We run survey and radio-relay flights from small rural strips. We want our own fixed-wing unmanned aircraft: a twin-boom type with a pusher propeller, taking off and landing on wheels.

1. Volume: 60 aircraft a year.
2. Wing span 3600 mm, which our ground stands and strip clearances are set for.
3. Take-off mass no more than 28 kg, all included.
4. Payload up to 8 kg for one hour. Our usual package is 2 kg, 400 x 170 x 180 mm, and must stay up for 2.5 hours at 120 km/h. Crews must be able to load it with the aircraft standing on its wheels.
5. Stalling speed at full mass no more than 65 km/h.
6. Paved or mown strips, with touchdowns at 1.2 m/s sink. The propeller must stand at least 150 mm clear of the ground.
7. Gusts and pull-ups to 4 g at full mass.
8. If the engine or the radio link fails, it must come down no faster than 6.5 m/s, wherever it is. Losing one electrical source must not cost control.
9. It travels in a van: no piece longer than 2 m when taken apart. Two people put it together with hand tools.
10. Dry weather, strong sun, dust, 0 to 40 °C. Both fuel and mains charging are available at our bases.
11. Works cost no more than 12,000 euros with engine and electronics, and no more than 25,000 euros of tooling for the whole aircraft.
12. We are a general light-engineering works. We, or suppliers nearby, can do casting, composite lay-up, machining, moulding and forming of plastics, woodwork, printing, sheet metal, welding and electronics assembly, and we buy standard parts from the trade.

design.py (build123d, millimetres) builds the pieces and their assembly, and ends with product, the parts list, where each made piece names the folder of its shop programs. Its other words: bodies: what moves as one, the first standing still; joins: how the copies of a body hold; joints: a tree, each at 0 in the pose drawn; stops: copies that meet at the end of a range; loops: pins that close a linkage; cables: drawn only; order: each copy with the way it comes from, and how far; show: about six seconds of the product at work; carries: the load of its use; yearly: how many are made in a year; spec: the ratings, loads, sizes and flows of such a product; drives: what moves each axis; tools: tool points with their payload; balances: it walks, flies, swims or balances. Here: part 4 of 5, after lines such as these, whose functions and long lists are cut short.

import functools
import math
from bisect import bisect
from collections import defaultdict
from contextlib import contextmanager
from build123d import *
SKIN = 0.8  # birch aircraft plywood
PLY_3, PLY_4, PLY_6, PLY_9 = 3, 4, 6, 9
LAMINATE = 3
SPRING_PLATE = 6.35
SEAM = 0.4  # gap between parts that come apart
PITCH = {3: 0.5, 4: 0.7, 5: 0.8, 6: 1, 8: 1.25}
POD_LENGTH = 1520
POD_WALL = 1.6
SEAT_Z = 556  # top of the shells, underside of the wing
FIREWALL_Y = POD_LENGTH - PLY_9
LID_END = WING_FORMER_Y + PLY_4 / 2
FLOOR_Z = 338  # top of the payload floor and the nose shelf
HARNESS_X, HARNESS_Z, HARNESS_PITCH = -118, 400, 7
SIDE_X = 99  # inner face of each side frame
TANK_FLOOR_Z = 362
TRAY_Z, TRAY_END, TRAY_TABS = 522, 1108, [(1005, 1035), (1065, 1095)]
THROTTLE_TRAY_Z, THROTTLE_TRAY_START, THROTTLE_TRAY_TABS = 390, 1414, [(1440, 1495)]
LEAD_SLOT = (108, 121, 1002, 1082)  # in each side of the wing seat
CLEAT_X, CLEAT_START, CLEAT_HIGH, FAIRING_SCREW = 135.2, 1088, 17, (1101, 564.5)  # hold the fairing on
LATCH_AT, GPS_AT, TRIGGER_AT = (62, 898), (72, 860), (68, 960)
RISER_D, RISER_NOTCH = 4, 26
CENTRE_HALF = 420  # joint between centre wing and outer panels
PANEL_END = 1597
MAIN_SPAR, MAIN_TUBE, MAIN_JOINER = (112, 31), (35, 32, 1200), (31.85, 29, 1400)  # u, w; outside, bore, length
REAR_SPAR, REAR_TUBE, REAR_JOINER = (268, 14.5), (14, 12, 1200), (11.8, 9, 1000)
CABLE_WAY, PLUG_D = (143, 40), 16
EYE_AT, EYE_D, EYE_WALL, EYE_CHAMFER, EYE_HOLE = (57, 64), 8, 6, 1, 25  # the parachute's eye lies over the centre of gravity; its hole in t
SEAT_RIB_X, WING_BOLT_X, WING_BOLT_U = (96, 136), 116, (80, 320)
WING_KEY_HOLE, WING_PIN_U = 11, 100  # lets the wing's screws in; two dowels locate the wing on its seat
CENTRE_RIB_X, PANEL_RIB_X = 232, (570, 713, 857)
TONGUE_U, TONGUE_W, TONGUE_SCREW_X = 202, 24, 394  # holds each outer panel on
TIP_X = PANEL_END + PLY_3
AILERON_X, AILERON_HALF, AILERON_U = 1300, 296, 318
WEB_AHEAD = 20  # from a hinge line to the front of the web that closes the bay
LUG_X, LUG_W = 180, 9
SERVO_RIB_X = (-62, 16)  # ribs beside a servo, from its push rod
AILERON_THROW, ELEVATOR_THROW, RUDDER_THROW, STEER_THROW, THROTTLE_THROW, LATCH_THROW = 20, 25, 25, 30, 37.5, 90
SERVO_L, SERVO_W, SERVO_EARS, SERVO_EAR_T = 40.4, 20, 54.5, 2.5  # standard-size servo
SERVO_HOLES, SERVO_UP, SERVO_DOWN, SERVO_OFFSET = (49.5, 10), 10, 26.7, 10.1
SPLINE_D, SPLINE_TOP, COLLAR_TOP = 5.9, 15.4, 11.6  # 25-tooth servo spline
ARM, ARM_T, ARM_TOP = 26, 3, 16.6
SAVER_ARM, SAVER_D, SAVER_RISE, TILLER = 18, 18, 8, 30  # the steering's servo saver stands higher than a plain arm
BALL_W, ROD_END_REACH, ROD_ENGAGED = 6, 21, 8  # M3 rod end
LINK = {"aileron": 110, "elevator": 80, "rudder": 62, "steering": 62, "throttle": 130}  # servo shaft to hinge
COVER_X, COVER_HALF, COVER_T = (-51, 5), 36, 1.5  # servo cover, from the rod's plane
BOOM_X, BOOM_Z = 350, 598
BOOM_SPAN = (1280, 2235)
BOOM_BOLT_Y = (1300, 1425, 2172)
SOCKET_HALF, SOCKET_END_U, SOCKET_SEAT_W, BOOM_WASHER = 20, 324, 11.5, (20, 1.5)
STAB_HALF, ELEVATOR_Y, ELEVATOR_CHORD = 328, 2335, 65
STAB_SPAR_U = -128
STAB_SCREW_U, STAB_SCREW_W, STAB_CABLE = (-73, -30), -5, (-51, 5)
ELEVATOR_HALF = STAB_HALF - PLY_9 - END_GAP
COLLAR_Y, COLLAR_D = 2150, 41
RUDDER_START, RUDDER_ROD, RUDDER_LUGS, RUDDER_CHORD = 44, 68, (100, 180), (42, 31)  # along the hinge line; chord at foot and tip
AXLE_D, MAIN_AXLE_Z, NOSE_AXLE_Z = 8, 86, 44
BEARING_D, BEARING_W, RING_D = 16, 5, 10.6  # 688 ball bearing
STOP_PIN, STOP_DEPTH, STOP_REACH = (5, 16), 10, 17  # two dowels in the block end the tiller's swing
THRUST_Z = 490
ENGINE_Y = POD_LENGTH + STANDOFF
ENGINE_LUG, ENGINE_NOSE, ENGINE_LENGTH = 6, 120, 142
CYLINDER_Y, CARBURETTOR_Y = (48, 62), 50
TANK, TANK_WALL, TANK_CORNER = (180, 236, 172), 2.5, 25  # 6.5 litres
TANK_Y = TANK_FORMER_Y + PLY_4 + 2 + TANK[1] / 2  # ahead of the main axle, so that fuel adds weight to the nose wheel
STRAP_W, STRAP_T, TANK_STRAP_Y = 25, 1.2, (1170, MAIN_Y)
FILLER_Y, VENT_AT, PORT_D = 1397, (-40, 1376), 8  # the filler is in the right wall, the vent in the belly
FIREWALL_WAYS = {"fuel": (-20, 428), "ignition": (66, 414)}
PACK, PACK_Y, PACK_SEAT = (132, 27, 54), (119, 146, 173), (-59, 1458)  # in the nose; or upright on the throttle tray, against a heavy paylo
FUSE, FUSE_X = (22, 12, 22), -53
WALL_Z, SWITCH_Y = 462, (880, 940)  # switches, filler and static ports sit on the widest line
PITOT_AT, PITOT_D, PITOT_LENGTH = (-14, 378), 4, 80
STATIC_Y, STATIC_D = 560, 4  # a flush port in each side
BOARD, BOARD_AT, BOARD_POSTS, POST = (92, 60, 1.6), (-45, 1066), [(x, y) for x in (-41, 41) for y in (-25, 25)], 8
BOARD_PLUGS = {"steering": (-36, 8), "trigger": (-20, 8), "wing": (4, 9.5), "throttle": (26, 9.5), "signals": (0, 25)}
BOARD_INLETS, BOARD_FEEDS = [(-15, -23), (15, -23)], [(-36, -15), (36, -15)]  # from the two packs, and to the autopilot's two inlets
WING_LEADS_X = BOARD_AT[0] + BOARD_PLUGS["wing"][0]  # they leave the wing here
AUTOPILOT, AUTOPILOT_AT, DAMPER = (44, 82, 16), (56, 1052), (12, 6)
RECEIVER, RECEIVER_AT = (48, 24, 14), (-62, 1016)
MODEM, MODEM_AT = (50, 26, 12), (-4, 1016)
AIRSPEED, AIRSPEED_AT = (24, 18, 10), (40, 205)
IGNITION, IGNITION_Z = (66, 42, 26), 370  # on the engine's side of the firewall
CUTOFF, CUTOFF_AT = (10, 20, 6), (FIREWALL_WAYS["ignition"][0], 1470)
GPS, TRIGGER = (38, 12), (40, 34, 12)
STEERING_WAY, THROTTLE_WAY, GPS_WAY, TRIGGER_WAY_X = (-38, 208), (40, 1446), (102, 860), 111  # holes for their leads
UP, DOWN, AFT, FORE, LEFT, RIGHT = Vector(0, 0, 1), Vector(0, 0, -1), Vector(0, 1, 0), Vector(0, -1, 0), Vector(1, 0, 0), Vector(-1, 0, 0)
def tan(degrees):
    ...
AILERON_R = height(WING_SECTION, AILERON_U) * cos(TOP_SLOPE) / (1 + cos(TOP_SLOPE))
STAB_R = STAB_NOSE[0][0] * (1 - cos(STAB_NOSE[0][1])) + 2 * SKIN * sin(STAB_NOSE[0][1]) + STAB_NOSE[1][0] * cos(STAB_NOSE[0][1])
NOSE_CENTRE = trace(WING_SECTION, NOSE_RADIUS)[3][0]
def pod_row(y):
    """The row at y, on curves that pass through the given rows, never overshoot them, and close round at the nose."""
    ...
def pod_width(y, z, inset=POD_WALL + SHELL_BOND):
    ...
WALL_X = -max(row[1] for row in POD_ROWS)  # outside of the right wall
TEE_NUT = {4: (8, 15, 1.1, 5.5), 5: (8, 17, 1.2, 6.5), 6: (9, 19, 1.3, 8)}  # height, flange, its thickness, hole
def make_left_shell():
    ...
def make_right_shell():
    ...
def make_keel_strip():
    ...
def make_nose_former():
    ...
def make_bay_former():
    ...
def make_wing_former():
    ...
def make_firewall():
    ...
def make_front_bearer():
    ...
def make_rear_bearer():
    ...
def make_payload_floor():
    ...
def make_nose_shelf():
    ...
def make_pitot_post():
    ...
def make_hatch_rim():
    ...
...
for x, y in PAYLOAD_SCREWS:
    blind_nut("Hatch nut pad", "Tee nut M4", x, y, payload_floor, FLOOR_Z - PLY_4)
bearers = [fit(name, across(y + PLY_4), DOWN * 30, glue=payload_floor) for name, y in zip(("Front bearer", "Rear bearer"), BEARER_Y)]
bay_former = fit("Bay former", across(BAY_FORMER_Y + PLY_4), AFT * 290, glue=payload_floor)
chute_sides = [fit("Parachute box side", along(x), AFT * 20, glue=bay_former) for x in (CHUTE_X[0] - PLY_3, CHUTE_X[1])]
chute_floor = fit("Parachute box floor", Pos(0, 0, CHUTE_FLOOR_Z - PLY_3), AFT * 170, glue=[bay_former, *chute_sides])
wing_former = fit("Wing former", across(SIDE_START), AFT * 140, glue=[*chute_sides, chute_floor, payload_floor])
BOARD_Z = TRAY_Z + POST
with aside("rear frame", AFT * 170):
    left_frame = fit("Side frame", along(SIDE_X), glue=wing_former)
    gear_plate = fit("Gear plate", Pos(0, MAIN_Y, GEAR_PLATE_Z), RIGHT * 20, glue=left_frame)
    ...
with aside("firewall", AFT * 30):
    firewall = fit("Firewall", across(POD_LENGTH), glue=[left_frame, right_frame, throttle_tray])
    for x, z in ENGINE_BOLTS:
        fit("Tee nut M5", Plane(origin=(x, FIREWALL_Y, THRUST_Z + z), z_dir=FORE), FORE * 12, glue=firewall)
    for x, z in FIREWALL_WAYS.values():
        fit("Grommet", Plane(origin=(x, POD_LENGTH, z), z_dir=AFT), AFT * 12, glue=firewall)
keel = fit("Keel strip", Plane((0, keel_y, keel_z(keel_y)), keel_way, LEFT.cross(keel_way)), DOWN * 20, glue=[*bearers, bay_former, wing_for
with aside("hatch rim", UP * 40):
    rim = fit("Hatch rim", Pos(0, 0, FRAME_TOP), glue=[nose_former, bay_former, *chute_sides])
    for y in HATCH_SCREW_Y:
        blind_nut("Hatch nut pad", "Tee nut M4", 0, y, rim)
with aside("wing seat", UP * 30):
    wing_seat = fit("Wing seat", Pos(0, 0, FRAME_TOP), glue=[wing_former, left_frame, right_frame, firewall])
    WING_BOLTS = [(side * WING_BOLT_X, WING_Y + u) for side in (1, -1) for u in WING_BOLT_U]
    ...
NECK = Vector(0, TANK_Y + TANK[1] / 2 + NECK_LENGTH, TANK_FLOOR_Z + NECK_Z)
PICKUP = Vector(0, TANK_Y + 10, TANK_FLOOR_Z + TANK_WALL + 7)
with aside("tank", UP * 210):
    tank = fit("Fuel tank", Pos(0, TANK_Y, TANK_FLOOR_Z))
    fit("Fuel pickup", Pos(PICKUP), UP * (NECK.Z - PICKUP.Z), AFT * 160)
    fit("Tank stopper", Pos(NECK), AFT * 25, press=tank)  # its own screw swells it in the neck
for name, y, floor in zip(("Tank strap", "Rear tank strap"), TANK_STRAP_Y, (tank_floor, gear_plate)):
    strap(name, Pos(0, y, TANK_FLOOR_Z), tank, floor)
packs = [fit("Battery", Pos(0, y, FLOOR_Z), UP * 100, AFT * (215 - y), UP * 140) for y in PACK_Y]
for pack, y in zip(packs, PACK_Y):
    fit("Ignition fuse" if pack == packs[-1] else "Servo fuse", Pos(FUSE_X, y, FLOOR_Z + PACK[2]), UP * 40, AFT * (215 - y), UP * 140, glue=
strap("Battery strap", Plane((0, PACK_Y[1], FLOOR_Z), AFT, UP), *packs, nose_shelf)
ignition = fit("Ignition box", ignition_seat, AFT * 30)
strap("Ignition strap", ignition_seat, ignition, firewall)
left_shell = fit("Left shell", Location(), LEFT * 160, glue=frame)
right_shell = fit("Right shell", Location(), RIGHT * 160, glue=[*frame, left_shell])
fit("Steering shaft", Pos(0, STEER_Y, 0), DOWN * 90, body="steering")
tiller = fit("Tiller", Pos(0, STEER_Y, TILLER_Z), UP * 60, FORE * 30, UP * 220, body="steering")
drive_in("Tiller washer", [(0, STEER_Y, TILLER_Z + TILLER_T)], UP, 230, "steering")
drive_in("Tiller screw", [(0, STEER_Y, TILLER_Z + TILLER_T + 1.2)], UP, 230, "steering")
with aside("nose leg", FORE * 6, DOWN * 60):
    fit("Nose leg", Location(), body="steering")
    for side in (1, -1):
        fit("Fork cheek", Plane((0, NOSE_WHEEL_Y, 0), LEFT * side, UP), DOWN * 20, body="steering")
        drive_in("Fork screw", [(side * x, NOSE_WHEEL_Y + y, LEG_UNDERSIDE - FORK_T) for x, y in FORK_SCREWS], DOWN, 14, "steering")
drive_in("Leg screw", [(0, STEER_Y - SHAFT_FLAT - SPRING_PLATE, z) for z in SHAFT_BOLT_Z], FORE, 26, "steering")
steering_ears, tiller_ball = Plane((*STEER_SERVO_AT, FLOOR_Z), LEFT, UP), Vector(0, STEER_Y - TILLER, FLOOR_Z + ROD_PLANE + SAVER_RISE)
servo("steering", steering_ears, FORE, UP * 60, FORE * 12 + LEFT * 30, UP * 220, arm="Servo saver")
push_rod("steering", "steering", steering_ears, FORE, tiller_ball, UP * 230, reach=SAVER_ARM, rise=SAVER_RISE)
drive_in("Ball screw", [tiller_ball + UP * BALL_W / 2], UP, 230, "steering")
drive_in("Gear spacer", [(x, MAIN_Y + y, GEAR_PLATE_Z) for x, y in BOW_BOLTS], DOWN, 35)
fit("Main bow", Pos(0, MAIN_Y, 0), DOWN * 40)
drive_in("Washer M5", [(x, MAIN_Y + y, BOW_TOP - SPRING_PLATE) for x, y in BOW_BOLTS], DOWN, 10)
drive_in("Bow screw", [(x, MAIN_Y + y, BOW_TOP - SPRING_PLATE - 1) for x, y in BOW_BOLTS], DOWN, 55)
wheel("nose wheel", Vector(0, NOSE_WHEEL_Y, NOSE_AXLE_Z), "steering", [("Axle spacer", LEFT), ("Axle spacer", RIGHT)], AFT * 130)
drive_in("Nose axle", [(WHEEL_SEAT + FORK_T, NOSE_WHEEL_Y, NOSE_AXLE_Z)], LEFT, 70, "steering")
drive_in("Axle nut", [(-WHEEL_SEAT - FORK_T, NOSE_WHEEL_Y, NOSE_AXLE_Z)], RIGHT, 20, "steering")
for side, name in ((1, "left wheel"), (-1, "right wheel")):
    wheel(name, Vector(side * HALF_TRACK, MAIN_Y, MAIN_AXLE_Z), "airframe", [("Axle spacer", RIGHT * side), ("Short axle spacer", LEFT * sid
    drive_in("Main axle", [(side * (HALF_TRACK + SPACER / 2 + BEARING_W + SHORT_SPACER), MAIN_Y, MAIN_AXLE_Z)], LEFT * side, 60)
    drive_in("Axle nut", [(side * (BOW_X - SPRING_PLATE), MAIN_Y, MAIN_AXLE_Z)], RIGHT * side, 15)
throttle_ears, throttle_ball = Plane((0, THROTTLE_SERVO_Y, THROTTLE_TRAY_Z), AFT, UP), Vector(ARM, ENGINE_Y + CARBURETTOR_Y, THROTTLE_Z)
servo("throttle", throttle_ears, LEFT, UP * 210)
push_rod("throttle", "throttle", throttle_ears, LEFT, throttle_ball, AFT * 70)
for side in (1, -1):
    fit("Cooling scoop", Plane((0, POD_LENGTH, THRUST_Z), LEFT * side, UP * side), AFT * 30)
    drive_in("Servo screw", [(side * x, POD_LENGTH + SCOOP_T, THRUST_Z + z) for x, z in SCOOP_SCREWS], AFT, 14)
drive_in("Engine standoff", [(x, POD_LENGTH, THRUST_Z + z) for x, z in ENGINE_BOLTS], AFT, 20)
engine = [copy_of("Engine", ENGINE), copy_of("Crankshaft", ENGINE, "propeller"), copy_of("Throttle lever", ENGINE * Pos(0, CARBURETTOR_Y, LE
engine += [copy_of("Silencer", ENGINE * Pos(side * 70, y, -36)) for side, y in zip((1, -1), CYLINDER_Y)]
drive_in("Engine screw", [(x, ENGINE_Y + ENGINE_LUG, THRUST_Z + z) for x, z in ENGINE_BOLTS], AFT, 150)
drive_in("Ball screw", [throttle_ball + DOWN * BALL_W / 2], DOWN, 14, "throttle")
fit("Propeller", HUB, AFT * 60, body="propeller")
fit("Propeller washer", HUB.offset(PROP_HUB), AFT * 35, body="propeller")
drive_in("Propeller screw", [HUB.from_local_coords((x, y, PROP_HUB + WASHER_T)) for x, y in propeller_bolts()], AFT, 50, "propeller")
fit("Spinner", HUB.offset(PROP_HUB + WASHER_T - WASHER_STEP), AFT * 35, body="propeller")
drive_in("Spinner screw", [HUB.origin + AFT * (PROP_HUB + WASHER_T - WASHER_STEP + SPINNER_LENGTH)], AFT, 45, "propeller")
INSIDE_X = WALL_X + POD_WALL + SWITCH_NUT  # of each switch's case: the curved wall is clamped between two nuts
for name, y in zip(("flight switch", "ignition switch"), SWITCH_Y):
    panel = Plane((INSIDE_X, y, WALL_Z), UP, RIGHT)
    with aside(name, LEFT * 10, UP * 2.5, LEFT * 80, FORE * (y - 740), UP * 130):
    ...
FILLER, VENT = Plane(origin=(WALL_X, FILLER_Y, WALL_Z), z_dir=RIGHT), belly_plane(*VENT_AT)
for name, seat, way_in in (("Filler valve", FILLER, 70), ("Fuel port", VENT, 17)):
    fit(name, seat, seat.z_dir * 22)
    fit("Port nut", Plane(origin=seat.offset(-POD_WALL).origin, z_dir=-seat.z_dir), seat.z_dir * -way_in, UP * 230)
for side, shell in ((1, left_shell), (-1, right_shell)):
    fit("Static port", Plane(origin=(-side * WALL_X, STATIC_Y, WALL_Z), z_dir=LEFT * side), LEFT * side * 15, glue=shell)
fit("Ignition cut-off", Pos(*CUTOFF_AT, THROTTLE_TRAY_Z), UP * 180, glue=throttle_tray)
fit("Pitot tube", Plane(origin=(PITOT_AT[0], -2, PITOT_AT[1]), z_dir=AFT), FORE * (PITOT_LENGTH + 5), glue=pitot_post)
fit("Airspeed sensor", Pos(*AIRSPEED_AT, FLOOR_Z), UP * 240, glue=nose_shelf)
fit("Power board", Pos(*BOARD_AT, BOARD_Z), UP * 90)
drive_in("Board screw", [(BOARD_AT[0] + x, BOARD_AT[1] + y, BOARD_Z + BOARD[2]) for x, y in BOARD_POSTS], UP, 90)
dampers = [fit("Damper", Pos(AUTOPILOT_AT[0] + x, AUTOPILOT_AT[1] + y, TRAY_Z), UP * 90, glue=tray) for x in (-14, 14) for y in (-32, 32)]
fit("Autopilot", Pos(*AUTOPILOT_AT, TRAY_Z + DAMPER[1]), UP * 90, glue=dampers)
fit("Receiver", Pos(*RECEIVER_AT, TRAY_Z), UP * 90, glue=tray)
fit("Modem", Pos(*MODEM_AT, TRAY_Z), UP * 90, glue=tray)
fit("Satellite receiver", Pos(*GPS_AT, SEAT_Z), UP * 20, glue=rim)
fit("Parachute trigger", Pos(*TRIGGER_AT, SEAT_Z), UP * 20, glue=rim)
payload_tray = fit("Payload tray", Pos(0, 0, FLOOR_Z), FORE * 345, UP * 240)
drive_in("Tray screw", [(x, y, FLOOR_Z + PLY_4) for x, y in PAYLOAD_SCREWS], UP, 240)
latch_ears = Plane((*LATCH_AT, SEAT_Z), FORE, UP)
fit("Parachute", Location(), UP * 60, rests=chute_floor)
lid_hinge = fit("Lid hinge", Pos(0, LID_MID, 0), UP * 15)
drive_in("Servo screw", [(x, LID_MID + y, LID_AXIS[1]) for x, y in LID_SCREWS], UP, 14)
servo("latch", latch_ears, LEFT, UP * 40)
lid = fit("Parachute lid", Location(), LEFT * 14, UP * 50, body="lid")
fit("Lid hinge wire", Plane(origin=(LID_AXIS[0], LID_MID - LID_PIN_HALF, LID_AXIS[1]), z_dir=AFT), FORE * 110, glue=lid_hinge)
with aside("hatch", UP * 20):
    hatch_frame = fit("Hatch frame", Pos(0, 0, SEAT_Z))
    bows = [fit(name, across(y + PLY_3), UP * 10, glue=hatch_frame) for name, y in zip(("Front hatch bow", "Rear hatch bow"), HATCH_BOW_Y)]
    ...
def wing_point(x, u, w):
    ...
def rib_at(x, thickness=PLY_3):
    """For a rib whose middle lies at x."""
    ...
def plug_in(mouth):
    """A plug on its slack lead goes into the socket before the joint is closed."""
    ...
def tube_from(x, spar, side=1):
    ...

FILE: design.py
with aside("centre wing", UP * 90):
    ribs = [fit("Seat rib", rib_at(SEAT_RIB_X[0], PLY_6))]
    spars = [fit(name, tube_from(-CENTRE_HALF, spar), LEFT * 540, glue=ribs) for name, spar in (("Centre main spar", MAIN_SPAR), ("Centre rear spar", REAR_SPAR))]
    parachute_lug = fit("Parachute lug", rib_at(0, SPRING_PLATE), RIGHT * (CENTRE_HALF + 10), glue=spars)
    below, above = [], []  # what else the lower and the upper skin are glued to
    for side in (1, -1):
        out = LEFT * side
        thread = lambda name, x, t=PLY_3: fit(name, rib_at(side * x, t), out * (CENTRE_HALF + 10 - x), glue=spars)
        ribs += [thread("Seat rib", x, PLY_6) for x in SEAT_RIB_X[side > 0:]]
        plate = fit("Bolt plate", Pos(wing_point(side * WING_BOLT_X, 0, SKIN)), DOWN * 12, glue=ribs[-2:])
        fit("Wing pin", Plane(origin=wing_point(side * WING_BOLT_X, WING_PIN_U, SKIN + PLY_6), z_dir=DOWN), DOWN * 12, glue=plate)
        drive_in("Washer M6", [wing_point(side * WING_BOLT_X, u, SKIN + PLY_6) for u in WING_BOLT_U], UP, 70)
        above += [fit(name, Pos(wing_point(side * WING_BOLT_X, 0, 0)), UP * 60, glue=plate) for name in ("Front screw well", "Rear screw well")]
        ribs += [thread("Rib", CENTRE_RIB_X), thread("Rib", SOCKET_RIB_X[0])]
        socket = fit("Boom socket", Pos(wing_point(side * BOOM_X, 0, 0)), out * 100, glue=[spars[0], ribs[-1]])
        for y in BOOM_BOLT_Y[:2]:
            fit("Boom washer", Plane(origin=(side * BOOM_X, y, SEAT_Z + SOCKET_SEAT_W), z_dir=DOWN), DOWN * 15, glue=socket)
        ribs.append(thread("Rib", SOCKET_RIB_X[1]))
        pad = fit("Tongue pad", Plane(wing_point(side * TONGUE_SCREW_X, TONGUE_U, SKIN), out, UP), DOWN * 15, glue=ribs[-1])
        ribs.append(thread("Joint rib", CENTRE_HALF - PLY_6 / 2, PLY_6))
        joins += [[socket, ribs[-2], "glue"], [pad, ribs[-1], "glue"]]
        fit("Plug socket", Plane(wing_point(side * CENTRE_HALF, *CABLE_WAY), AFT, out), out * 14, glue=ribs[-1])
        below += [plate, socket, pad]
        above.append(socket)
    edges = [fit("Centre nose comb", Pos(wing_point(0, 0, NOSE_CENTRE.Y - PLY_3 / 2)), FORE * 20, glue=ribs), fit("Centre edge strip", Pos(wing_point(0, 0, 0)), AFT * 10, glue=ribs)]
    lower_skin = fit("Centre lower skin", Pos(wing_point(0, 0, 0)), DOWN * 40, glue=[*ribs, *edges, *below])
    fit("Centre skin", Pos(wing_point(0, 0, 0)), UP * 80, glue=[*ribs, *edges, *above, lower_skin])
    for name, spar, joiner, tube in (("Main joiner", MAIN_SPAR, MAIN_JOINER, spars[0]), ("Rear joiner", REAR_SPAR, REAR_JOINER, spars[1])):
        fit(name, tube_from(-joiner[2] / 2, spar), LEFT * (joiner[2] / 2 + CENTRE_HALF + 10), glue=tube)
drive_in("Wing screw", [(x, y, SEAT_Z + SKIN + PLY_6 + 1.6) for x, y in WING_BOLTS], UP, 80)
fit("Wing fairing", Location(), UP * 100)
FAIRING_X = pod_width(*FAIRING_SCREW, 0)
for side in (1, -1):
    drive_in("Fairing washer", [(side * FAIRING_X, *FAIRING_SCREW)], LEFT * side, 10)
    drive_in("Fairing screw", [(side * (FAIRING_X + 0.8), *FAIRING_SCREW)], LEFT * side, 16)


def on_hinge(pivot, x, thickness):
    """For a rib whose middle lies at x along a hinge line; the plane pivot has that line as x, and y aft."""
    return pivot.location * along(x - thickness / 2)


def control_surface(name, kind, pivot, half):
    """An aileron or the elevator: ribs on an edge strip, a skin slid over them, and two horns."""
    piece, aft = kind.capitalize(), pivot.y_dir
    with aside(name, aft * 40):
        strip = fit(piece + " edge strip", pivot, body=name)
        stations = (half - LAMINATE / 2, LUG_FACE_X[0] - 0.5 - LAMINATE / 2, LUG_FACE_X[1] + 0.5 + LAMINATE / 2)
        ribs = [fit(piece + " rib", on_hinge(pivot, side * x, LAMINATE), aft * -10, body=name, glue=strip) for side in (1, -1) for x in stations]
        ribs.append(fit(piece + " horn rib", on_hinge(pivot, 0, PLY_6), aft * -10, body=name, glue=strip))
        fit(piece + " skin", pivot, LEFT * (2 * half + 10), body=name, glue=[strip, *ribs])
        for side in (1, -1):
            fit("Control horn", on_hinge(pivot, side * sum(HORN_X) / 2, LAMINATE), pivot.z_dir * -25, body=name, glue=ribs[-1])


def servo_frame(pivot, out, kind, skin, ribs):
    middle = pivot.from_local_coords((0, SERVO_L / 2 - SERVO_OFFSET - LINK[kind], COVER_T - skin))
    return fit("Servo frame", Plane(middle, out, pivot.z_dir), pivot.z_dir * -15, glue=ribs)


# ---- Tail
STAB = Plane(STAB_ROOT.origin + UP * BOOM_Z, LEFT, STAB_ROOT.z_dir)
on_stab = lambda x, u, w: STAB.from_local_coords((x, u, w))
tail_ears = {}
with aside("tail", AFT * 270):
    stab_rib = lambda name, x, t=PLY_3: fit(name, on_hinge(STAB, x, t), LEFT * math.copysign(STAB_HALF + 12 - abs(x), x), glue=stab_spar)
    stab_spar = fit("Stabiliser spar", Plane(origin=on_stab(-STAB_HALF, STAB_SPAR_U, 0), z_dir=LEFT))
    ribs = [stab_rib("Stabiliser rib", x) for x in (*SERVO_RIB_X, LUG_X, -LUG_X)]
    servo_frame(STAB, LEFT, "elevator", STAB_R, ribs[:2])
    lugs = [fit("Hinge lug", on_hinge(STAB, side * sum(LUG_FACE_X) / 2, LAMINATE), LEFT * side * 10, glue=rib) for side, rib in zip((1, -1), ribs[2:])]
    web = fit("Elevator web", STAB.location * across(PLY_3 - WEB_AHEAD), STAB.y_dir * 30, glue=ribs)
    end_ribs = []
    for side in (1, -1):
        with aside(sided(side, "end rib").lower(), LEFT * side * 20):
            end_ribs.append(fit("Stabiliser end rib", on_hinge(STAB, side * (STAB_HALF - PLY_9 / 2), PLY_9), glue=[stab_spar, web]))
            for u in STAB_SCREW_U:
                fit("Tee nut M4", Plane(on_stab(side * (STAB_HALF - PLY_9), u, STAB_SCREW_W), AFT, RIGHT * side), RIGHT * side * 12, glue=end_ribs[-1])
    fit("Stabiliser skin", STAB, STAB.y_dir * -160, glue=[*ribs, *end_ribs, web])
    control_surface("elevator", "elevator", STAB, ELEVATOR_HALF)
    fit("Elevator hinge wire", Plane(origin=on_stab(-WIRES["elevator"] / 2, 0, 0), z_dir=LEFT), LEFT * (2 * STAB_HALF + 10), glue=end_ribs)
    tail_ears["elevator"] = surface_drive("elevator", "elevator", STAB.origin, LEFT, STAB.z_dir, STAB.y_dir, STAB_R, ELEVATOR_THROW)
    for side in (1, -1):
        root, out, rudder = Vector(side * BOOM_X, 0, BOOM_Z), LEFT * side, sided(side, "rudder").lower()
        flip = lambda v: Vector(side * v.X, v.Y, v.Z)
        post = Plane(root + HINGE_PLANE.origin, flip(FIN_NORMAL) * side, flip(HINGE_WAY))
        with aside(sided(side, "fin").lower(), out * 30):
            fin = fit(sided(side, "fin"), Pos(root))
            fit(sided(side, "lower fin"), Pos(root), DOWN * 15, glue=fin)
            fit(sided(side, "fin cap"), Pos(root), UP * 10, glue=fin)
            fit(sided(side, "rudder"), post, post.y_dir * 40, body=rudder)
            fit("Rudder hinge wire", post.offset(RUDDER_START - 12), post.z_dir * (WIRES["rudder"] + 20), glue=fin)
            tail_ears[rudder] = surface_drive(rudder, "rudder", post.origin + post.z_dir * RUDDER_ROD, post.z_dir, flip(FIN_NORMAL), post.y_dir, FIN_HALF, RUDDER_THROW)
        drive_in("Fin screw", [on_stab(side * (BOOM_X + FIN_SCREW_SEAT), u, STAB_SCREW_W) for u in STAB_SCREW_U], out, 60)
        with aside(sided(side, "boom").lower(), FORE * 115):
            boom = fit("Boom", Pos(root + AFT * BOOM_SPAN[0]))
            for y, move in zip(BOOM_BOLT_Y[::-1], (AFT * 80, FORE * 160, FORE * 35)):
                fit("Crush insert", Plane(root + AFT * y, LEFT, AFT), move, glue=boom)
            for y, way in zip(BOOM_SPAN, (FORE, AFT)):
                mouth = Plane(root + AFT * y, LEFT, way)
                bulkhead = fit("Boom bulkhead", mouth.offset(-PLY_3), way * 10, glue=boom)
                fit("Plug socket", mouth, way * 14, glue=bulkhead)
                plug_in(mouth)
        drive_in("Washer M5", [root + Vector(0, BOOM_BOLT_Y[2], -COLLAR_D / 2 - 3)], DOWN, 10)
        drive_in("Tail screw", [root + Vector(0, BOOM_BOLT_Y[2], -COLLAR_D / 2 - 4)], DOWN, 22)
drive_in("Boom screw", [(side * BOOM_X, y, SEAT_Z + SOCKET_SEAT_W - BOOM_WASHER[1]) for side in (1, -1) for y in BOOM_BOLT_Y[:2]], DOWN, 40)

# ---- Outer panels
wing_ears = {}

for side in (1, -1):
    out, start, aileron = LEFT * side, CENTRE_HALF + SEAM, sided(side, "aileron").lower()
    pivot = Plane(wing_point(side * AILERON_X, AILERON_U, AILERON_R), LEFT, UP)
    plug_in(Plane(wing_point(side * CENTRE_HALF, *CABLE_WAY), AFT, out))
    with aside(sided(side, "panel").lower(), out * (MAIN_JOINER[2] / 2 - CENTRE_HALF + 10)):
        root_rib = fit("Joint rib", rib_at(side * (start + PLY_6 / 2), PLY_6))
        spars = [fit(name, tube_from(side * start, spar, side), out * 15, glue=root_rib) for name, spar in (("Panel main spar", MAIN_SPAR), ("Panel rear spar", REAR_SPAR))]
        fit("Wing tongue", Plane(wing_point(side * TONGUE_SCREW_X, TONGUE_U, SKIN + PLY_9), out, UP), out * 50, glue=root_rib)
        reach = lambda x: out * (start + MAIN_TUBE[2] + 10 - x)
        ribs = [root_rib] + [fit("Rib", rib_at(side * x), reach(x), glue=spars) for x in (*PANEL_RIB_X, BAY_X - PLY_3 / 2)]
        strip = fit("Panel edge strip", Pos(wing_point(side * (start + BAY_X) / 2, 0, 0)), AFT * 10, glue=ribs)
        lug = lambda way: fit("Hinge lug", on_hinge(pivot, side * way * sum(LUG_FACE_X) / 2, LAMINATE), reach(AILERON_X + way * LUG_X), glue=spars[1])
        lugs = [lug(-1)]
        bay_ribs = [fit("Aileron bay rib", rib_at(side * x), reach(x), glue=spars) for x in BAY_RIB_X]
        lugs.append(lug(1))
        joins += [[lugs[0], bay_ribs[0], "glue"], [lugs[1], bay_ribs[-1], "glue"]]
        servo_frame(pivot, out, "aileron", AILERON_R, bay_ribs[1:3])
        web = fit("Aileron web", pivot.location * across(PLY_3 - WEB_AHEAD), AFT * 110, glue=[ribs[-1], *bay_ribs])
        comb = fit("Panel nose comb", Plane(wing_point(0, 0, NOSE_CENTRE.Y - side * PLY_3 / 2), out, UP * side), FORE * 20, glue=[*ribs, *bay_ribs])
        skins = []
        for name, way in (("lower skin", DOWN), ("panel skin", UP)):
            skins.append(fit(sided(side, name), Pos(wing_point(0, 0, 0)), way * 70, glue=[*ribs, *bay_ribs, strip, web, comb, *skins]))
        cap = fit("Cap rib", rib_at(side * (PANEL_END + PLY_3 / 2)), out * 35, glue=[*spars, *skins, web])
        control_surface(aileron, "aileron", pivot, AILERON_HALF)
        fit("Aileron hinge wire", Plane(origin=pivot.origin - out * WIRES["aileron"] / 2, z_dir=out), out * (WIRES["aileron"] + 10), glue=[ribs[-1], cap])
        tip = fit(sided(side, "wing tip"), Pos(wing_point(side * TIP_X, 0, 0)), out * 30, glue=cap)
        fit(sided(side, "tip tail"), Pos(wing_point(side * TIP_X, 0, 0)), AFT * 20, glue=[cap, tip])
        wing_ears[side] = surface_drive(aileron, "aileron", pivot.origin, out, UP, AFT, AILERON_R, AILERON_THROW)
drive_in("Tongue screw", [wing_point(side * TONGUE_SCREW_X, TONGUE_U, 0) for side in (1, -1)], DOWN, 22)


# ======== Leads and hoses
# Servo rail: two 2S lithium polymer packs, 7.4 V and 6 Ah each, for 4.6 h at a mean 2.6 A -> a 25 A fuse each -> one pole each of the flight switch -> inlets J1 and J2 of
#   the power board, where 30 A Schottky diodes join them. 14 AWG twin leads, silicone-insulated. With every servo stalled, 21.4 A, the rail has 6.4 V and a tail servo 6.1 V.
# Servos, 2.6 A stalled, each with its own driver and potentiometer, its own 5 A fuse and a 20 AWG three-core lead: steering J4; throttle J7; both ailerons, both rudders
#   and the elevator on the wing's one plug, J6. The board's plugs are keyed and latched, and differ in size. The panels and both ends of each boom have a keyed,
#   screwed plug, and each servo has its own plug under its cover. In the booms the leads run in a braided sleeve.
# Avionics, 0.6 A: the autopilot has two inlets, J8 and J9, each fused from one pack ahead of the diodes. J3 brings its eight signals to the board. It feeds and reads the
#   receiver, the modem, the satellite receiver and the airspeed sensor, which lies between the pitot tube and the two static ports.
# Parachute: J5 -> trigger -> latch servo. The trigger has its own cell; once armed in the air, it opens the latch on command, or a second after the signal or the rail fails.
# Ignition rail: the third pack, 7.4 V, 1 A for 6 h -> 5 A fuse -> ignition switch -> optical cut-off -> through the firewall to the ignition box -> two spark plugs; the Hall
#   sensor goes to the box.
# Each lead's cores are drawn as one cable; the keyed XT60 plugs at the packs, the slack that reaches their aft seat and the slack at the field joints are left out
# Fuel: self-closing filler valve -> tank -> weighted pickup -> the carburettor's own pump. Air comes in under the belly, through a loop above the tank, to the front of
#   its roof. Wire ties hold the hoses
# Stop: the ignition switch; and the cut-off, which opens when the servo rail fails, and on the autopilot's command, as it does before the parachute is let out.
cables = []
SIGNAL, POWER, SPARK, HOSE, AIR = (3, "orange plastic"), (4, "red plastic"), (5, "black rubber"), (5, "yellow plastic"), (4, "clear")


def lead(kind, *corners):
    """Straight from corner to corner, each rounded to more than three diameters."""
    points = [Vector(corner) for corner in corners]
    ways = [(b - a).normalized() for a, b in zip(points, points[1:])]
    through = [(points[0], ways[0])]
    for corner, into, out in zip(points[1:], ways, ways[1:]):
        reach = 3.2 * kind[0] * tan(into.get_angle(out) / 2)
        through += [(corner - into * reach, into), (corner + out * reach, out)]
    cables.append({"d": kind[0], "finish": kind[1], "through": [["airframe", spot(at), course(way)] for at, way in [*through, (points[-1], ways[-1])]]})


def on_board(at, above=10):
    return Vector(BOARD_AT[0] + at[0], BOARD_AT[1] + at[1], BOARD_Z + BOARD[2] + above)


def to_board(name, z, offset=0):
    """The last corner and the end of a lead that comes down on a plug of the board."""
    plug = on_board(BOARD_PLUGS[name]) + LEFT * offset
    return (plug.X, plug.Y, z), plug


def to_autopilot(column, row, z):
    socket = Vector(AUTOPILOT_AT[0] + 11 * column, AUTOPILOT_AT[1] + 14 * row, TRAY_Z + DAMPER[1] + AUTOPILOT[2] - 3)
    return (socket.X, socket.Y, z), socket


LANE_Z = [HARNESS_Z + HARNESS_PITCH * k for k in (-2, -1, 0, 1, 2)]
OVER_TANK_Z, OVER_BOARD_Z, TERMINAL_X = 543, 574, INSIDE_X + SWITCH_DEPTH + 2
over_tray = lambda x: ((x, TRAY_END + 32, OVER_TANK_Z), (x, TRAY_END - 8, OVER_BOARD_Z))  # out from under the leading edge
for pack_y, lane, switch_y, pole in zip(PACK_Y, LANE_Z[2::-1], (SWITCH_Y[0], *SWITCH_Y), (*SWITCH_POLES, SWITCH_POLES[0])):
    terminal, fuse = Vector(-STRAP_W / 2 - 8, pack_y, FLOOR_Z + PACK[2]), Vector(FUSE_X, pack_y, FLOOR_Z + PACK[2] + 15)
    lead(POWER, terminal, terminal + UP * 15, fuse + LEFT * FUSE[0] / 2)
    lead(POWER, fuse + RIGHT * FUSE[0] / 2, fuse + RIGHT * 30, (HARNESS_X, 245, lane), (HARNESS_X, switch_y + pole - 32, lane),
         (TERMINAL_X, switch_y + pole - 16, lane), (TERMINAL_X, switch_y + pole, lane), (TERMINAL_X, switch_y + pole, WALL_Z + SWITCH_TERMINALS[0]))
for k, (inlet, pole) in enumerate(zip(BOARD_INLETS, SWITCH_POLES[::-1])):
    end, low, high = on_board(inlet), 500 + 6 * k, OVER_BOARD_Z - 2 + 6 * k
    lead(POWER, (TERMINAL_X, SWITCH_Y[0] + pole, WALL_Z), (TERMINAL_X, SWITCH_Y[0] + pole, low), (TERMINAL_X, end.Y - 6 * k, low), (TERMINAL_X, end.Y - 6 * k, high), (end.X, end.Y, high), end)
CUTOFF_TOP, switch_y = Vector(*CUTOFF_AT, THROTTLE_TRAY_Z + CUTOFF[2]), SWITCH_Y[1] + SWITCH_POLES[0]
lead(POWER, (TERMINAL_X, switch_y, WALL_Z), (TERMINAL_X, switch_y, 492), (TERMINAL_X, 1406, 492), (CUTOFF_TOP.X, 1406, 492), (CUTOFF_TOP.X, CUTOFF_TOP.Y - 7, 492), CUTOFF_TOP + FORE * 7)
lead(SIGNAL, CUTOFF_TOP, (CUTOFF_TOP.X, CUTOFF_TOP.Y, OVER_TANK_Z), *over_tray(CUTOFF_TOP.X), *to_autopilot(1, 2, OVER_BOARD_Z))
(x, z), box_y, box_z = FIREWALL_WAYS["ignition"], POD_LENGTH + IGNITION[2], IGNITION_Z + IGNITION[1] / 2
lead(POWER, CUTOFF_TOP + AFT * 7, (x, CUTOFF_TOP.Y + 7, z), (x, box_y - 8, z), (x, box_y - 8, box_z - 4.5), (IGNITION[0] / 2, box_y - 8, box_z - 4.5))
for side, cylinder_y in zip((1, -1), CYLINDER_Y):
    foot, cap = Vector(side * 24, box_y, box_z - 4.5), Vector(side * 120, ENGINE_Y + cylinder_y, THRUST_Z - 25)
    lead(SPARK, foot, foot + AFT * 17, (cap.X, foot.Y + 17, foot.Z), (cap.X, cap.Y, foot.Z), cap)
lead(SIGNAL, (0, box_y - 12, box_z), (0, box_y - 12, 536), (0, ENGINE_Y + 111, 536), (0, ENGINE_Y + 111, THRUST_Z + 31))

start, plug = lead_exit(steering_ears), on_board(BOARD_PLUGS["steering"])
lead(SIGNAL, start, start + LEFT * 14, (*STEERING_WAY, start.Z), (*STEERING_WAY, LANE_Z[3] + 16), (HARNESS_X, 240, LANE_Z[3]), (HARNESS_X, plug.Y, LANE_Z[3]), (HARNESS_X, plug.Y, 568), *to_board("steering", 568))
start = Vector(*AIRSPEED_AT, FLOOR_Z + AIRSPEED[2])
lead(SIGNAL, start + AFT * 5, (start.X, start.Y + 5, 394), (-80, 232, 394), (HARNESS_X, 250, LANE_Z[4]), (HARNESS_X, 1016, LANE_Z[4]), (HARNESS_X, 1016, 568), *to_autopilot(-1, -2, 568))
lead(AIR, (PITOT_AT[0], PITOT_LENGTH - 2, PITOT_AT[1]), (PITOT_AT[0], PITOT_LENGTH + 12, PITOT_AT[1]), (PITOT_AT[0] + 10, PITOT_LENGTH + 16, 404), (start.X, 130, 404), (start.X, start.Y - 5, 404), start + FORE * 5)
for side in (1, -1):  # the two static hoses are teed at the sensor; the tee is left out
    port, end = Vector(side * (-WALL_X - 10), STATIC_Y, WALL_Z), start + LEFT * side * 7
    lead(AIR, port, port + RIGHT * side * 14, (port.X - side * 14, 320, WALL_Z), (side * 80, 260, WALL_Z), (end.X, end.Y, WALL_Z - 20), end)
start, x, socket = lead_exit(latch_ears), TRIGGER_WAY_X, Vector(TRIGGER_AT[0] + TRIGGER[0] / 2, TRIGGER_AT[1], SEAT_Z + TRIGGER[2] / 2)
lead(SIGNAL, start, start + FORE * 12, (x, start.Y - 12, start.Z), (x, socket.Y - 8, start.Z), (x, socket.Y - 8, socket.Z), socket + FORE * 8)
lead(SIGNAL, socket + AFT * 8, (x, socket.Y + 8, socket.Z), (x, socket.Y + 8, 524), (x, 1010, 524), (x, 1010, 584), (on_board(BOARD_PLUGS["trigger"]).X, 1010, 584), *to_board("trigger", 584))
x = LEAD_SLOT[1] - 4
lead(SIGNAL, (GPS_AT[0] + GPS[0] / 2, GPS_AT[1], SEAT_Z + 10), (*GPS_WAY, SEAT_Z + 10), (*GPS_WAY, 516), (x, 910, 516), (x, 1024, 516), (x, 1024, 568), *to_autopilot(1, -2, 568))
for at, size, row, z in ((RECEIVER_AT, RECEIVER, 0, 561), (MODEM_AT, MODEM, -1, 554)):
    lead(SIGNAL, (*at, TRAY_Z + size[2]), (*at, z), *to_autopilot(-1, row, z))
start = on_board(BOARD_PLUGS["signals"])
lead((4, "grey plastic"), start, start + UP * 20, *to_autopilot(-1, 2, start.Z + 20))
for at, row, z in zip(BOARD_FEEDS, (1, 0), (597, 591)):
    start = on_board(at)
    lead((3, "red plastic"), start, (start.X, start.Y, z), *to_autopilot(1, row, z))
start = lead_exit(throttle_ears)
lead(SIGNAL, start, start + AFT * 14, (THROTTLE_WAY[0], start.Y + 14, start.Z), (*THROTTLE_WAY, start.Z), (*THROTTLE_WAY, OVER_TANK_Z), (THROTTLE_WAY[0], 1200, OVER_TANK_Z),
     *over_tray(on_board(BOARD_PLUGS["throttle"]).X), *to_board("throttle", OVER_BOARD_Z))

WING_WAY = wing_point(0, *CABLE_WAY)


def down_to_board(x, offset):
    """From the ribs' holes through the lower skin, and forward over the tank to the wing's plug."""
    corner = WING_WAY + (WING_LEADS_X + x, *offset)
    return corner, (corner.X, corner.Y, OVER_TANK_Z), *over_tray(corner.X), *to_board("wing", OVER_BOARD_Z, x)


for side in (1, -1):
    start, joint = lead_exit(wing_ears[side]), WING_WAY + LEFT * side * (CENTRE_HALF + PLUG_LENGTH)
    lead(SIGNAL, start, start + FORE * 14, (start.X, WING_WAY.Y, WING_WAY.Z), joint)
    lead(SIGNAL, WING_WAY + (side * (CENTRE_HALF - SOCKET_LENGTH), -5.5, 0), *down_to_board(side * 10, (-5.5, 0)))
for name, side, rise, x in (("left rudder", 1, 3, 5), ("right rudder", -1, 3, 0), ("elevator", -1, -1, -5)):
    front, back = (Vector(side * BOOM_X, y, BOOM_Z + rise) for y in BOOM_SPAN)
    start, lane = lead_exit(tail_ears[name]), WING_WAY.Y - 2
    lead(SIGNAL, front + FORE * PLUG_LENGTH, (front.X, lane, front.Z), (front.X - side * 14, lane, front.Z), (side * 300, lane, WING_WAY.Z + rise), *down_to_board(x, (-2, rise)))
    lead(SIGNAL, back + FORE * SOCKET_LENGTH, front + AFT * SOCKET_LENGTH)
    if name == "elevator":
        hole = on_stab(0, *STAB_CABLE)
        run = [start - STAB.y_dir * 12, (-200, start.Y - 12, start.Z), (-285, hole.Y, hole.Z), (back.X, hole.Y, hole.Z), (back.X, back.Y + PLUG_LENGTH + 12, back.Z + 1)]
    else:
        run = [start + tail_ears[name].x_dir * 12, (back.X + side * 2, back.Y + PLUG_LENGTH + 10, back.Z + 2)]
    lead(SIGNAL, start, *run, back + AFT * PLUG_LENGTH)

tube = {name: NECK + (x, 18, z) for name, (x, z) in STOPPER_TUBES.items()}
x, z = FIREWALL_WAYS["fuel"]
lead(HOSE, PICKUP + AFT * 8, PICKUP + AFT * 30, tube["feed"] + FORE * 58, tube["feed"] + FORE * 36)
lead(HOSE, tube["feed"], tube["feed"] + AFT * 20, (x, FIREWALL_Y - 16, z), (x, ENGINE_Y + CARBURETTOR_Y - 22, z))
lead(HOSE, tube["fill"], (tube["fill"].X, FILLER_Y, tube["fill"].Z), (-SIDE_X + 10, FILLER_Y, WALL_Z), FILLER.offset(-16).origin)
vent, loop_z = tube["vent"], TANK_FLOOR_Z + TANK[2] + 14
lead(HOSE, vent, (vent.X, FILLER_Y, vent.Z), (vent.X, FILLER_Y, loop_z), (*VENT_AT, loop_z), VENT.offset(-40).origin, VENT.offset(-16).origin)
mouth = Vector(vent.X, TANK_Y - TANK[1] / 2 + 35, TANK_FLOOR_Z + TANK[2] - TANK_WALL - 3)
lead((4, "brass"), vent + FORE * 36, vent + FORE * 54, mouth + (0, 20, -15), mouth)  # the vent's tube is bent up to the roof, which is highest in front

# The parachute's riser leaves under the lid's aft edge and lies on the fairing, under a tape that tears away and covers the hole; its loop through the eye is left out
on_crown = lambda y, above=RISER_D / 2 + 0.4: Vector(0, y, pod_row(y)[2] + above)
eye = wing_point(0, *EYE_AT)
lead((RISER_D, "#a9abad plastic"), on_crown(LID_END - RISER_NOTCH + 6, -POD_WALL), *[on_crown(y) for y in (LID_END - 6, *range(1000, 1160, 17), eye.Y - 8)], eye + UP * (EYE_D / 2 + EYE_WALL))


# ======== Pieces. The fleet's grey is one fuel-proof paint over everything that shows.
GREY = "#a9abad paint"
MADE = {
    ("ASA", GREY): "Left shell, Right shell, Hatch, Wing fairing",
    ("PA12", GREY): "Parachute lid, Lid hinge, Left wing tip, Right wing tip, Left tip tail, Right tip tail, Left fin, Right fin, Left fin cap, Right fin cap, Left lower fin, Right lower fin, Left rudder, Right rudder, Servo cover",
    ("PA12", "white plastic"): "Boom socket, Front screw well, Rear screw well, Hatch well",
    ("plywood", GREY): "Centre skin, Centre lower skin, Left panel skin, Left lower skin, Right panel skin, Right lower skin, Aileron skin, Elevator skin, Stabiliser skin, Cap rib, Firewall, Fairing cleat",
    ("plywood", "birch"): "Nose former, Bay former, Wing former, Nose shelf, Pitot post, Payload floor, Payload tray, Front bearer, Rear bearer, Parachute box side, Parachute box floor, Side frame, Tank floor, Tank former, Equipment tray, "
    "Throttle tray, Gear plate, Hatch rim, Wing seat, Hatch nut pad, Wing nut pad, Hatch frame, Front hatch bow, Rear hatch bow, Rib, Seat rib, Joint rib, Aileron bay rib, Bolt plate, Tongue pad, "
    "Aileron web, Elevator web, Servo frame, Stabiliser rib, Stabiliser end rib, Aileron horn rib, Elevator horn rib, Centre nose comb, Panel nose comb, Boom bulkhead",
    ("spruce", "spruce"): "Centre edge strip, Panel edge strip, Aileron edge strip, Elevator edge strip, Keel strip",
    ("phenolic laminate", GREY): "Control horn, Hinge lug, Aileron rib, Elevator rib",
    ("aluminium 7075-T6", GREY): "Main bow, Nose leg, Parachute lug",
    ("aluminium 7075-T6", "plain aluminium"): "Wing tongue, Steering shaft",
    ("aluminium 5052-H32", GREY): "Fork cheek, Cooling scoop",
    ("aluminium 6061-T6", GREY): "Boom",
    ("aluminium 6061-T6", "plain aluminium"): "Crush insert, Steering block, Tiller, Axle spacer, Short axle spacer, Gear spacer, Engine standoff, Propeller washer, Spinner",
    ("stainless steel 304", "stainless steel"): "Aileron hinge wire, Elevator hinge wire, Rudder hinge wire, Lid hinge wire",
    ("HDPE", "white plastic"): "Fuel tank",
    ("FR4", "green plastic"): "Power board",
}
ROD_LENGTH = {kind: length - 2 * (ROD_END_REACH - ROD_ENGAGED) for kind, length in LINK.items()}
STANDARD = {
    "Block screw": "ISO4762 M5x20", "Boom screw": "ISO4762 M5x25", "Engine screw": "ISO4762 M5x50", "Propeller screw": "ISO4762 M5x40", "Wing screw": "ISO4762 M6x20",
    "Hatch screw": "ISO4762 M4x16", "Tray screw": "ISO4762 M4x16", "Fin screw": "ISO4762 M4x30", "Post screw": "ISO7380 M3x8", "Board screw": "ISO7380 M3x5", "Arm screw": "ISO7380 M3x6",
    "Ball screw": "ISO7380 M3x10", "Horn screw": "ISO7380 M3x20", "Tiller screw": "ISO7380 M4x10", "Fork screw": "ISO7380 M5x10", "Tail screw": "ISO7380 M5x16",
    "Tongue screw": "ISO7380 M5x16", "Leg screw": "ISO7380 M5x20", "Spinner screw": "ISO7380 M5x35", "Bow screw": "ISO7380 M5x45", "Main axle": "ISO7380 M8x50",
    "Nose axle": "ISO7380 M8x60", "Servo screw": "TAPPING 2.9x9.5", "Cover screw": "TAPPING 2.2x6.5", "Jam nut": "ISO4032 M3", "Fairing screw": "ISO7380 M4x12",
    "Horn nut": "ISO10511 M3", "Axle nut": "ISO7040 M8", "Washer M5": "ISO7089 M5", "Washer M6": "ISO7089 M6", "Hatch pin": "ISO2338 6x16", "Wing pin": "ISO2338 6x16", "Stop pin": "ISO2338 5x16",
    "Bearing outer ring": "BEARING 688", "Bearing inner ring": "BEARING 688", **{kind.capitalize() + " rod": f"ROD M3x{length}" for kind, length in ROD_LENGTH.items()},
}


def unit(name, material, finish, grams, *threads):
    return {"bought": name, "material": material, "finish": finish, "grams": grams, **({"threads": list(threads)} if threads else {})}


def tapped(d, start, end, male=False, pitch=None):
    return {"male": male, "d": d, "pitch": pitch or PITCH[d], "from": numbers(start), "to": numbers(end)}


def carbon_tube(outside, bore, length, finish=""):
    return unit(f"roll-wrapped carbon tube {outside} x {bore} x {length}{finish}", "carbon fibre", "black plastic", round(math.pi / 4 * (outside**2 - bore**2) * length * 0.00155))


SERVO_UNIT = "standard-size digital servo, metal gears, two ball bearings, 6 to 8.4 V, 2 N m, 2.6 A stalled"
ENGINE_UNIT = "two-stroke petrol motor (aircraft engine), flat twin 60 cc, 5.2 kW at 8500 rpm, with carburettor and silencers"
ROD_END_UNIT, WHEEL_UNIT = "female rod end M3, right-hand, bore 3, 2.4 kN", "model aircraft wheel 140 x 36, nylon hub, foam-filled tyre"
SWITCH_UNIT = "two-pole toggle switch for a 12 mm hole, on-off, 25 A at 12 V DC"
PORT_THREAD = tapped(PORT_D, (0, 0, -6), (0, 0, 0), male=True, pitch=1)
BOUGHT = {
    "Engine": unit(ENGINE_UNIT, "aluminium", "plain aluminium", 1130),
    "Crankshaft": unit(ENGINE_UNIT, "steel", "plain aluminium", 420, tapped(5, (0, ENGINE_LENGTH + PILOT_LENGTH, 0), (0, ENGINE_LENGTH + PILOT_LENGTH - 16, 0)),
                       *[tapped(5, (x, ENGINE_LENGTH, z), (x, ENGINE_LENGTH - 16, z)) for x, z in propeller_bolts()]),
    "Throttle lever": unit(ENGINE_UNIT, "steel", "zinc steel", 8, tapped(3, (ARM, 0, 0), (ARM, 0, ARM_T))),
    "Silencer": unit(ENGINE_UNIT, "aluminium", "plain aluminium", 100),
    "Ignition box": unit("capacitor-discharge ignition for a twin, 4.8 to 12 V, 1 A", "ABS", "zinc steel", 190),
    "Ignition cut-off": unit("optically isolated ignition switch, 4.8 to 12 V, 3 A", "ABS", "black plastic", 4.4),
    "Propeller": unit("pusher propeller 22 x 10 in, two blades, beech", "beech", GREY, 135),
    "Servo": unit(SERVO_UNIT, "pa6, glass-filled", "black plastic", 58.8),
    "Servo output": unit(SERVO_UNIT, "brass", "brass", 1.2, tapped(3, (0, 0, SPLINE_TOP), (0, 0, SPLINE_TOP - 6))),
    "Servo arm": unit("servo arm 26 mm, 25-tooth spline, aluminium", "aluminium", "plain aluminium", 2.5, tapped(3, (ARM, 0, ARM_TOP), (ARM, 0, ARM_TOP - ARM_T))),
    "Servo saver": unit(f"servo saver with an 18 mm aluminium arm, 25-tooth spline, gives way at {SAVER_TORQUE} N m", "aluminium", "plain aluminium", 10,
                        tapped(3, (SAVER_ARM, 0, ARM_TOP + SAVER_RISE), (SAVER_ARM, 0, ARM_TOP + SAVER_RISE - ARM_T))),
    "Rod end": unit(ROD_END_UNIT, "zinc steel", "zinc steel", 4.5, tapped(3, (0, 0, -ROD_END_REACH), (0, 0, 10 - ROD_END_REACH))),
    "Rod end ball": unit(ROD_END_UNIT, "bearing steel", "chrome", 1.5),
    "Wheel hub": unit(WHEEL_UNIT, "PA6", GREY, 95),
    "Tyre": unit(WHEEL_UNIT, "rubber", "#9a9c9e plastic", 85),
    "Steering bush": unit("flanged plain bush 14 x 16 x 12, flange 22, plastic", "filled pa6 with solid lubricant", "dark grey plastic", 1.08),
    "Block washer": unit("large or penny washer ISO7093 M5, 15 x 1, zinc steel", "mild steel", "zinc steel", 1.2),
    "Boom washer": unit("large or penny washer M5, 20 x 1.5, zinc steel", "mild steel", "zinc steel", 3.4),
    "Fairing washer": unit("rubber washer M4, 8 x 1", "rubber NBR", GREY.replace("paint", "plastic"), 0.05),
    "Board post": unit("hexagon standoff M3 x 8, female-female, 5.5 across flats, brass", "brass", "brass", 1.41, tapped(3, (0, 0, 0), (0, 0, POST / 2)), tapped(3, (0, 0, POST), (0, 0, POST / 2))),
    "Tiller washer": unit("large or penny washer M4, 16 x 1.2, zinc steel", "mild steel", "zinc steel", 1.76),
    **{f"Tee nut M{d}": unit(f"round-base blind nut M{d} x {size[0]}, for bonding, steel", "mild steel", "zinc steel", grams, tapped(d, (0, 0, size[2] - size[0]), (0, 0, size[2]))) for (d, size), grams in zip(TEE_NUT.items(), (2, 2.7, 3.8))},
    "Centre main spar": carbon_tube(*MAIN_TUBE[:2], 2 * CENTRE_HALF),
    "Centre rear spar": carbon_tube(*REAR_TUBE[:2], 2 * CENTRE_HALF),
    "Stabiliser spar": carbon_tube(*REAR_TUBE[:2], 2 * STAB_HALF),
    "Panel main spar": carbon_tube(*MAIN_TUBE),
    "Panel rear spar": carbon_tube(*REAR_TUBE),
    "Main joiner": carbon_tube(*MAIN_JOINER, ", ground to telescope"),
    "Rear joiner": carbon_tube(*REAR_JOINER, ", ground to telescope"),
    "Plug": unit("six-pin keyed cable plug, round 12, screw lock, 5 A", "PA6", "green plastic", 3, tapped(PLUG_THREAD[0], (0, 0, -PLUG_THREAD[2]), (0, 0, 0), male=True, pitch=PLUG_THREAD[1])),
    "Plug socket": unit("six-pin keyed socket, round 16, screw lock, 5 A", "PA6", "green plastic", 3, tapped(PLUG_THREAD[0], (0, 0, 0), (0, 0, -PLUG_THREAD[2] - 0.8), pitch=PLUG_THREAD[1])),
    "Switch": unit(SWITCH_UNIT, "thermoset plastic", "black plastic", 24.6, tapped(12, (0, 0, 0), (0, 0, 12), male=True, pitch=1)),
    "Switch lever": unit(SWITCH_UNIT, "brass", "chrome", 5.5),
    "Switch nut": unit("panel nut M12 x 1, 14 across flats", "brass", "nickel plated", 1, tapped(12, (0, 0, 0), (0, 0, 2.5), pitch=1)),
    "Battery": unit("lithium polymer pack 2S, 7.4 V 6000 mAh 30 A, with protection board and thermistor", "lithium polymer cells", "blue plastic", 325),

    **{name: unit(f"in-line holder with a mini blade fuse, {amperes} A", "PA6", "black plastic", 9) for name, amperes in (("Servo fuse", 25), ("Ignition fuse", 5))},
    "Autopilot": unit("autopilot with three inertial units, two barometers, a failsafe processor and two supply inlets, 5 to 12 V, 0.4 A", "ABS", "black plastic", 70),
    "Damper": unit("self-adhesive gel damper 12 x 6", "silicone", "blue plastic", 0.7),
    "Receiver": unit("radio-control receiver 2.4 GHz, 5 V 50 mA", "ABS", "black plastic", 14),
    "Modem": unit("telemetry modem 900 MHz, 5 V 100 mA", "ABS", "dark grey plastic", 18),
    "Satellite receiver": unit("satellite receiver with compass, 5 V 50 mA", "ABS", "black plastic", 18),
    "Airspeed sensor": unit("differential pressure sensor 7 kPa, 5 V 5 mA", "ABS", "black plastic", 5),
    "Pitot tube": unit("pitot tube 4 x 80", "aluminium", "dark grey paint", 2),
    "Static port": unit("flush static port, flange 8, stem 4", "aluminium", GREY, 0.4),
    "Parachute": unit("annular recovery parachute 6 m2, drag coefficient 2.2, packed, with its pilot spring", "nylon fabric", "orange plastic", 620),  # 5.8 m/s at 28 kg
    "Parachute trigger": unit("parachute trigger with its own back-up cell and charger, 6 to 8.4 V, one servo output 3 A", "ABS", "black plastic", 25),
    "Tank stopper": unit("expanding petrol tank stopper 25, with three brass tubes", "rubber FKM", "black rubber", 18),
    "Fuel pickup": unit("weighted fuel pickup with felt filter", "brass", "brass", 14),
    "Filler valve": unit("self-closing bulkhead fuelling valve M8 x 1, barb 4", "aluminium", "plain aluminium", 3, PORT_THREAD),
    "Port nut": unit("panel nut M8 x 1, 11 across flats", "brass", "nickel plated", 1, tapped(PORT_D, (0, 0, 0), (0, 0, 2.5), pitch=1)),
    "Grommet": unit("slit sleeve grommet for a 10 mm hole, bore 5, 9 long", "rubber NBR", "black rubber", 0.8),
    "Fuel port": unit("bulkhead fuel fitting M8 x 1, barb 4", "aluminium", "plain aluminium", 1.5, PORT_THREAD),
    **{name: unit(f"hook-and-loop strap 25 x {length}", "nylon webbing", "black plastic", grams) | {"flexible": True} for name, length, grams in (("Tank strap", 850, 16), ("Rear tank strap", 850, 16), ("Ignition strap", 280, 5), ("Battery strap", 500, 10))},
}
pieces = {name: {"folder": name.lower().replace(" ", "_"), "material": material, "finish": finish} for (material, finish), names in MADE.items() for name in names.split(", ")}
pieces |= {name: {"bought": size} for name, size in STANDARD.items()} | BOUGHT


if __name__ == "__main__":
    copies = lambda name, piece: [place * piece for place in places[name]]
    assembly = Compound(children=[
        *copies("Nose former", make_nose_former()),  # Nose former
        *copies("Steering block", make_steering_block()),  # Steering block
        *copies("Steering bush", make_flanged_bush()),  # Steering bush
        *copies("Stop pin", make_dowel(*STOP_PIN)),  # Stop pin
        *copies("Block washer", sleeve(15, 5.3, 1)),  # Block washer
        *copies("Block screw", make_socket_screw(5, 20)),  # Block screw
        *copies("Nose shelf", make_nose_shelf()),  # Nose shelf
        *copies("Pitot post", make_pitot_post()),  # Pitot post
        *copies("Payload floor", make_payload_floor()),  # Payload floor
        *copies("Front bearer", make_front_bearer()),  # Front bearer
        *copies("Rear bearer", make_rear_bearer()),  # Rear bearer
        *copies("Bay former", make_bay_former()),  # Bay former
        *copies("Parachute box side", make_parachute_box_side()),  # Parachute box side
        *copies("Parachute box floor", make_parachute_box_floor()),  # Parachute box floor
        *copies("Wing former", make_wing_former()),  # Wing former
        *copies("Side frame", make_side_frame()),  # Side frame
        *copies("Tank floor", make_tank_floor()),  # Tank floor
        *copies("Tank former", make_tank_former()),  # Tank former
        *copies("Equipment tray", make_equipment_tray()),  # Equipment tray
        *copies("Board post", make_board_post()),  # Board post
        *copies("Post screw", make_button_screw(3, 8)),  # Post screw
        *copies("Throttle tray", make_throttle_tray()),  # Throttle tray
        *copies("Gear plate", make_gear_plate()),  # Gear plate
        *copies("Tee nut M5", make_tee_nut(5)),  # Tee nut M5
        *copies("Firewall", make_firewall()),  # Firewall
        *copies("Grommet", make_grommet()),  # Grommet
        *copies("Keel strip", make_keel_strip()),  # Keel strip
        *copies("Hatch rim", make_hatch_rim()),  # Hatch rim
        *copies("Hatch nut pad", make_hatch_nut_pad()),  # Hatch nut pad
        *copies("Tee nut M4", make_tee_nut(4)),  # Tee nut M4
        *copies("Wing seat", make_wing_seat()),  # Wing seat
        *copies("Wing nut pad", make_wing_nut_pad()),  # Wing nut pad
        *copies("Tee nut M6", make_tee_nut(6)),  # Tee nut M6
        *copies("Fairing cleat", make_fairing_cleat()),  # Fairing cleat
        *copies("Fairing washer", sleeve(8, 4.1, 1)),  # Fairing washer
        *copies("Left shell", make_left_shell()),  # Left shell
        *copies("Right shell", make_right_shell()),  # Right shell
        *copies("Steering shaft", make_steering_shaft()),  # Steering shaft
        *copies("Tiller", make_tiller()),  # Tiller
        *copies("Tiller washer", sleeve(16, 4.3, 1.2)),  # Tiller washer
        *copies("Tiller screw", make_button_screw(4, 10)),  # Tiller screw
        *copies("Nose leg", make_nose_leg()),  # Nose leg
        *copies("Fork cheek", make_fork_cheek()),  # Fork cheek
        *copies("Fork screw", make_button_screw(5, 10)),  # Fork screw
        *copies("Leg screw", make_button_screw(5, 20)),  # Leg screw
        *copies("Servo", make_servo_case()),  # Servo
        *copies("Servo output", make_servo_output()),  # Servo output
        *copies("Servo arm", make_servo_arm()),  # Servo arm
        *copies("Servo saver", make_servo_saver()),  # Servo saver
        *copies("Arm screw", make_button_screw(3, 6)),  # Arm screw
        *copies("Servo screw", make_tapping_screw(2.9, 9.5)),  # Servo screw
        *copies("Steering rod", make_rod(3, ROD_LENGTH["steering"])),  # Steering rod
        *copies("Jam nut", make_nut(3, 5.5, 2.4)),  # Jam nut
        *copies("Rod end", make_rod_end()),  # Rod end
        *copies("Rod end ball", make_rod_end_ball()),  # Rod end ball
        *copies("Ball screw", make_button_screw(3, 10)),  # Ball screw
        *copies("Gear spacer", make_gear_spacer()),  # Gear spacer
        *copies("Main bow", make_main_bow()),  # Main bow
        *copies("Bow screw", make_button_screw(5, 45)),  # Bow screw
        *copies("Wheel hub", make_wheel_hub()),  # Wheel hub
        *copies("Tyre", make_tyre()),  # Tyre
        *copies("Bearing outer ring", sleeve(BEARING_D, RING_D + 0.1, BEARING_W)),  # Bearing outer ring
        *copies("Bearing inner ring", sleeve(RING_D, AXLE_D, BEARING_W)),  # Bearing inner ring
        *copies("Axle spacer", make_axle_spacer()),  # Axle spacer
        *copies("Nose axle", make_button_screw(8, 60)),  # Nose axle
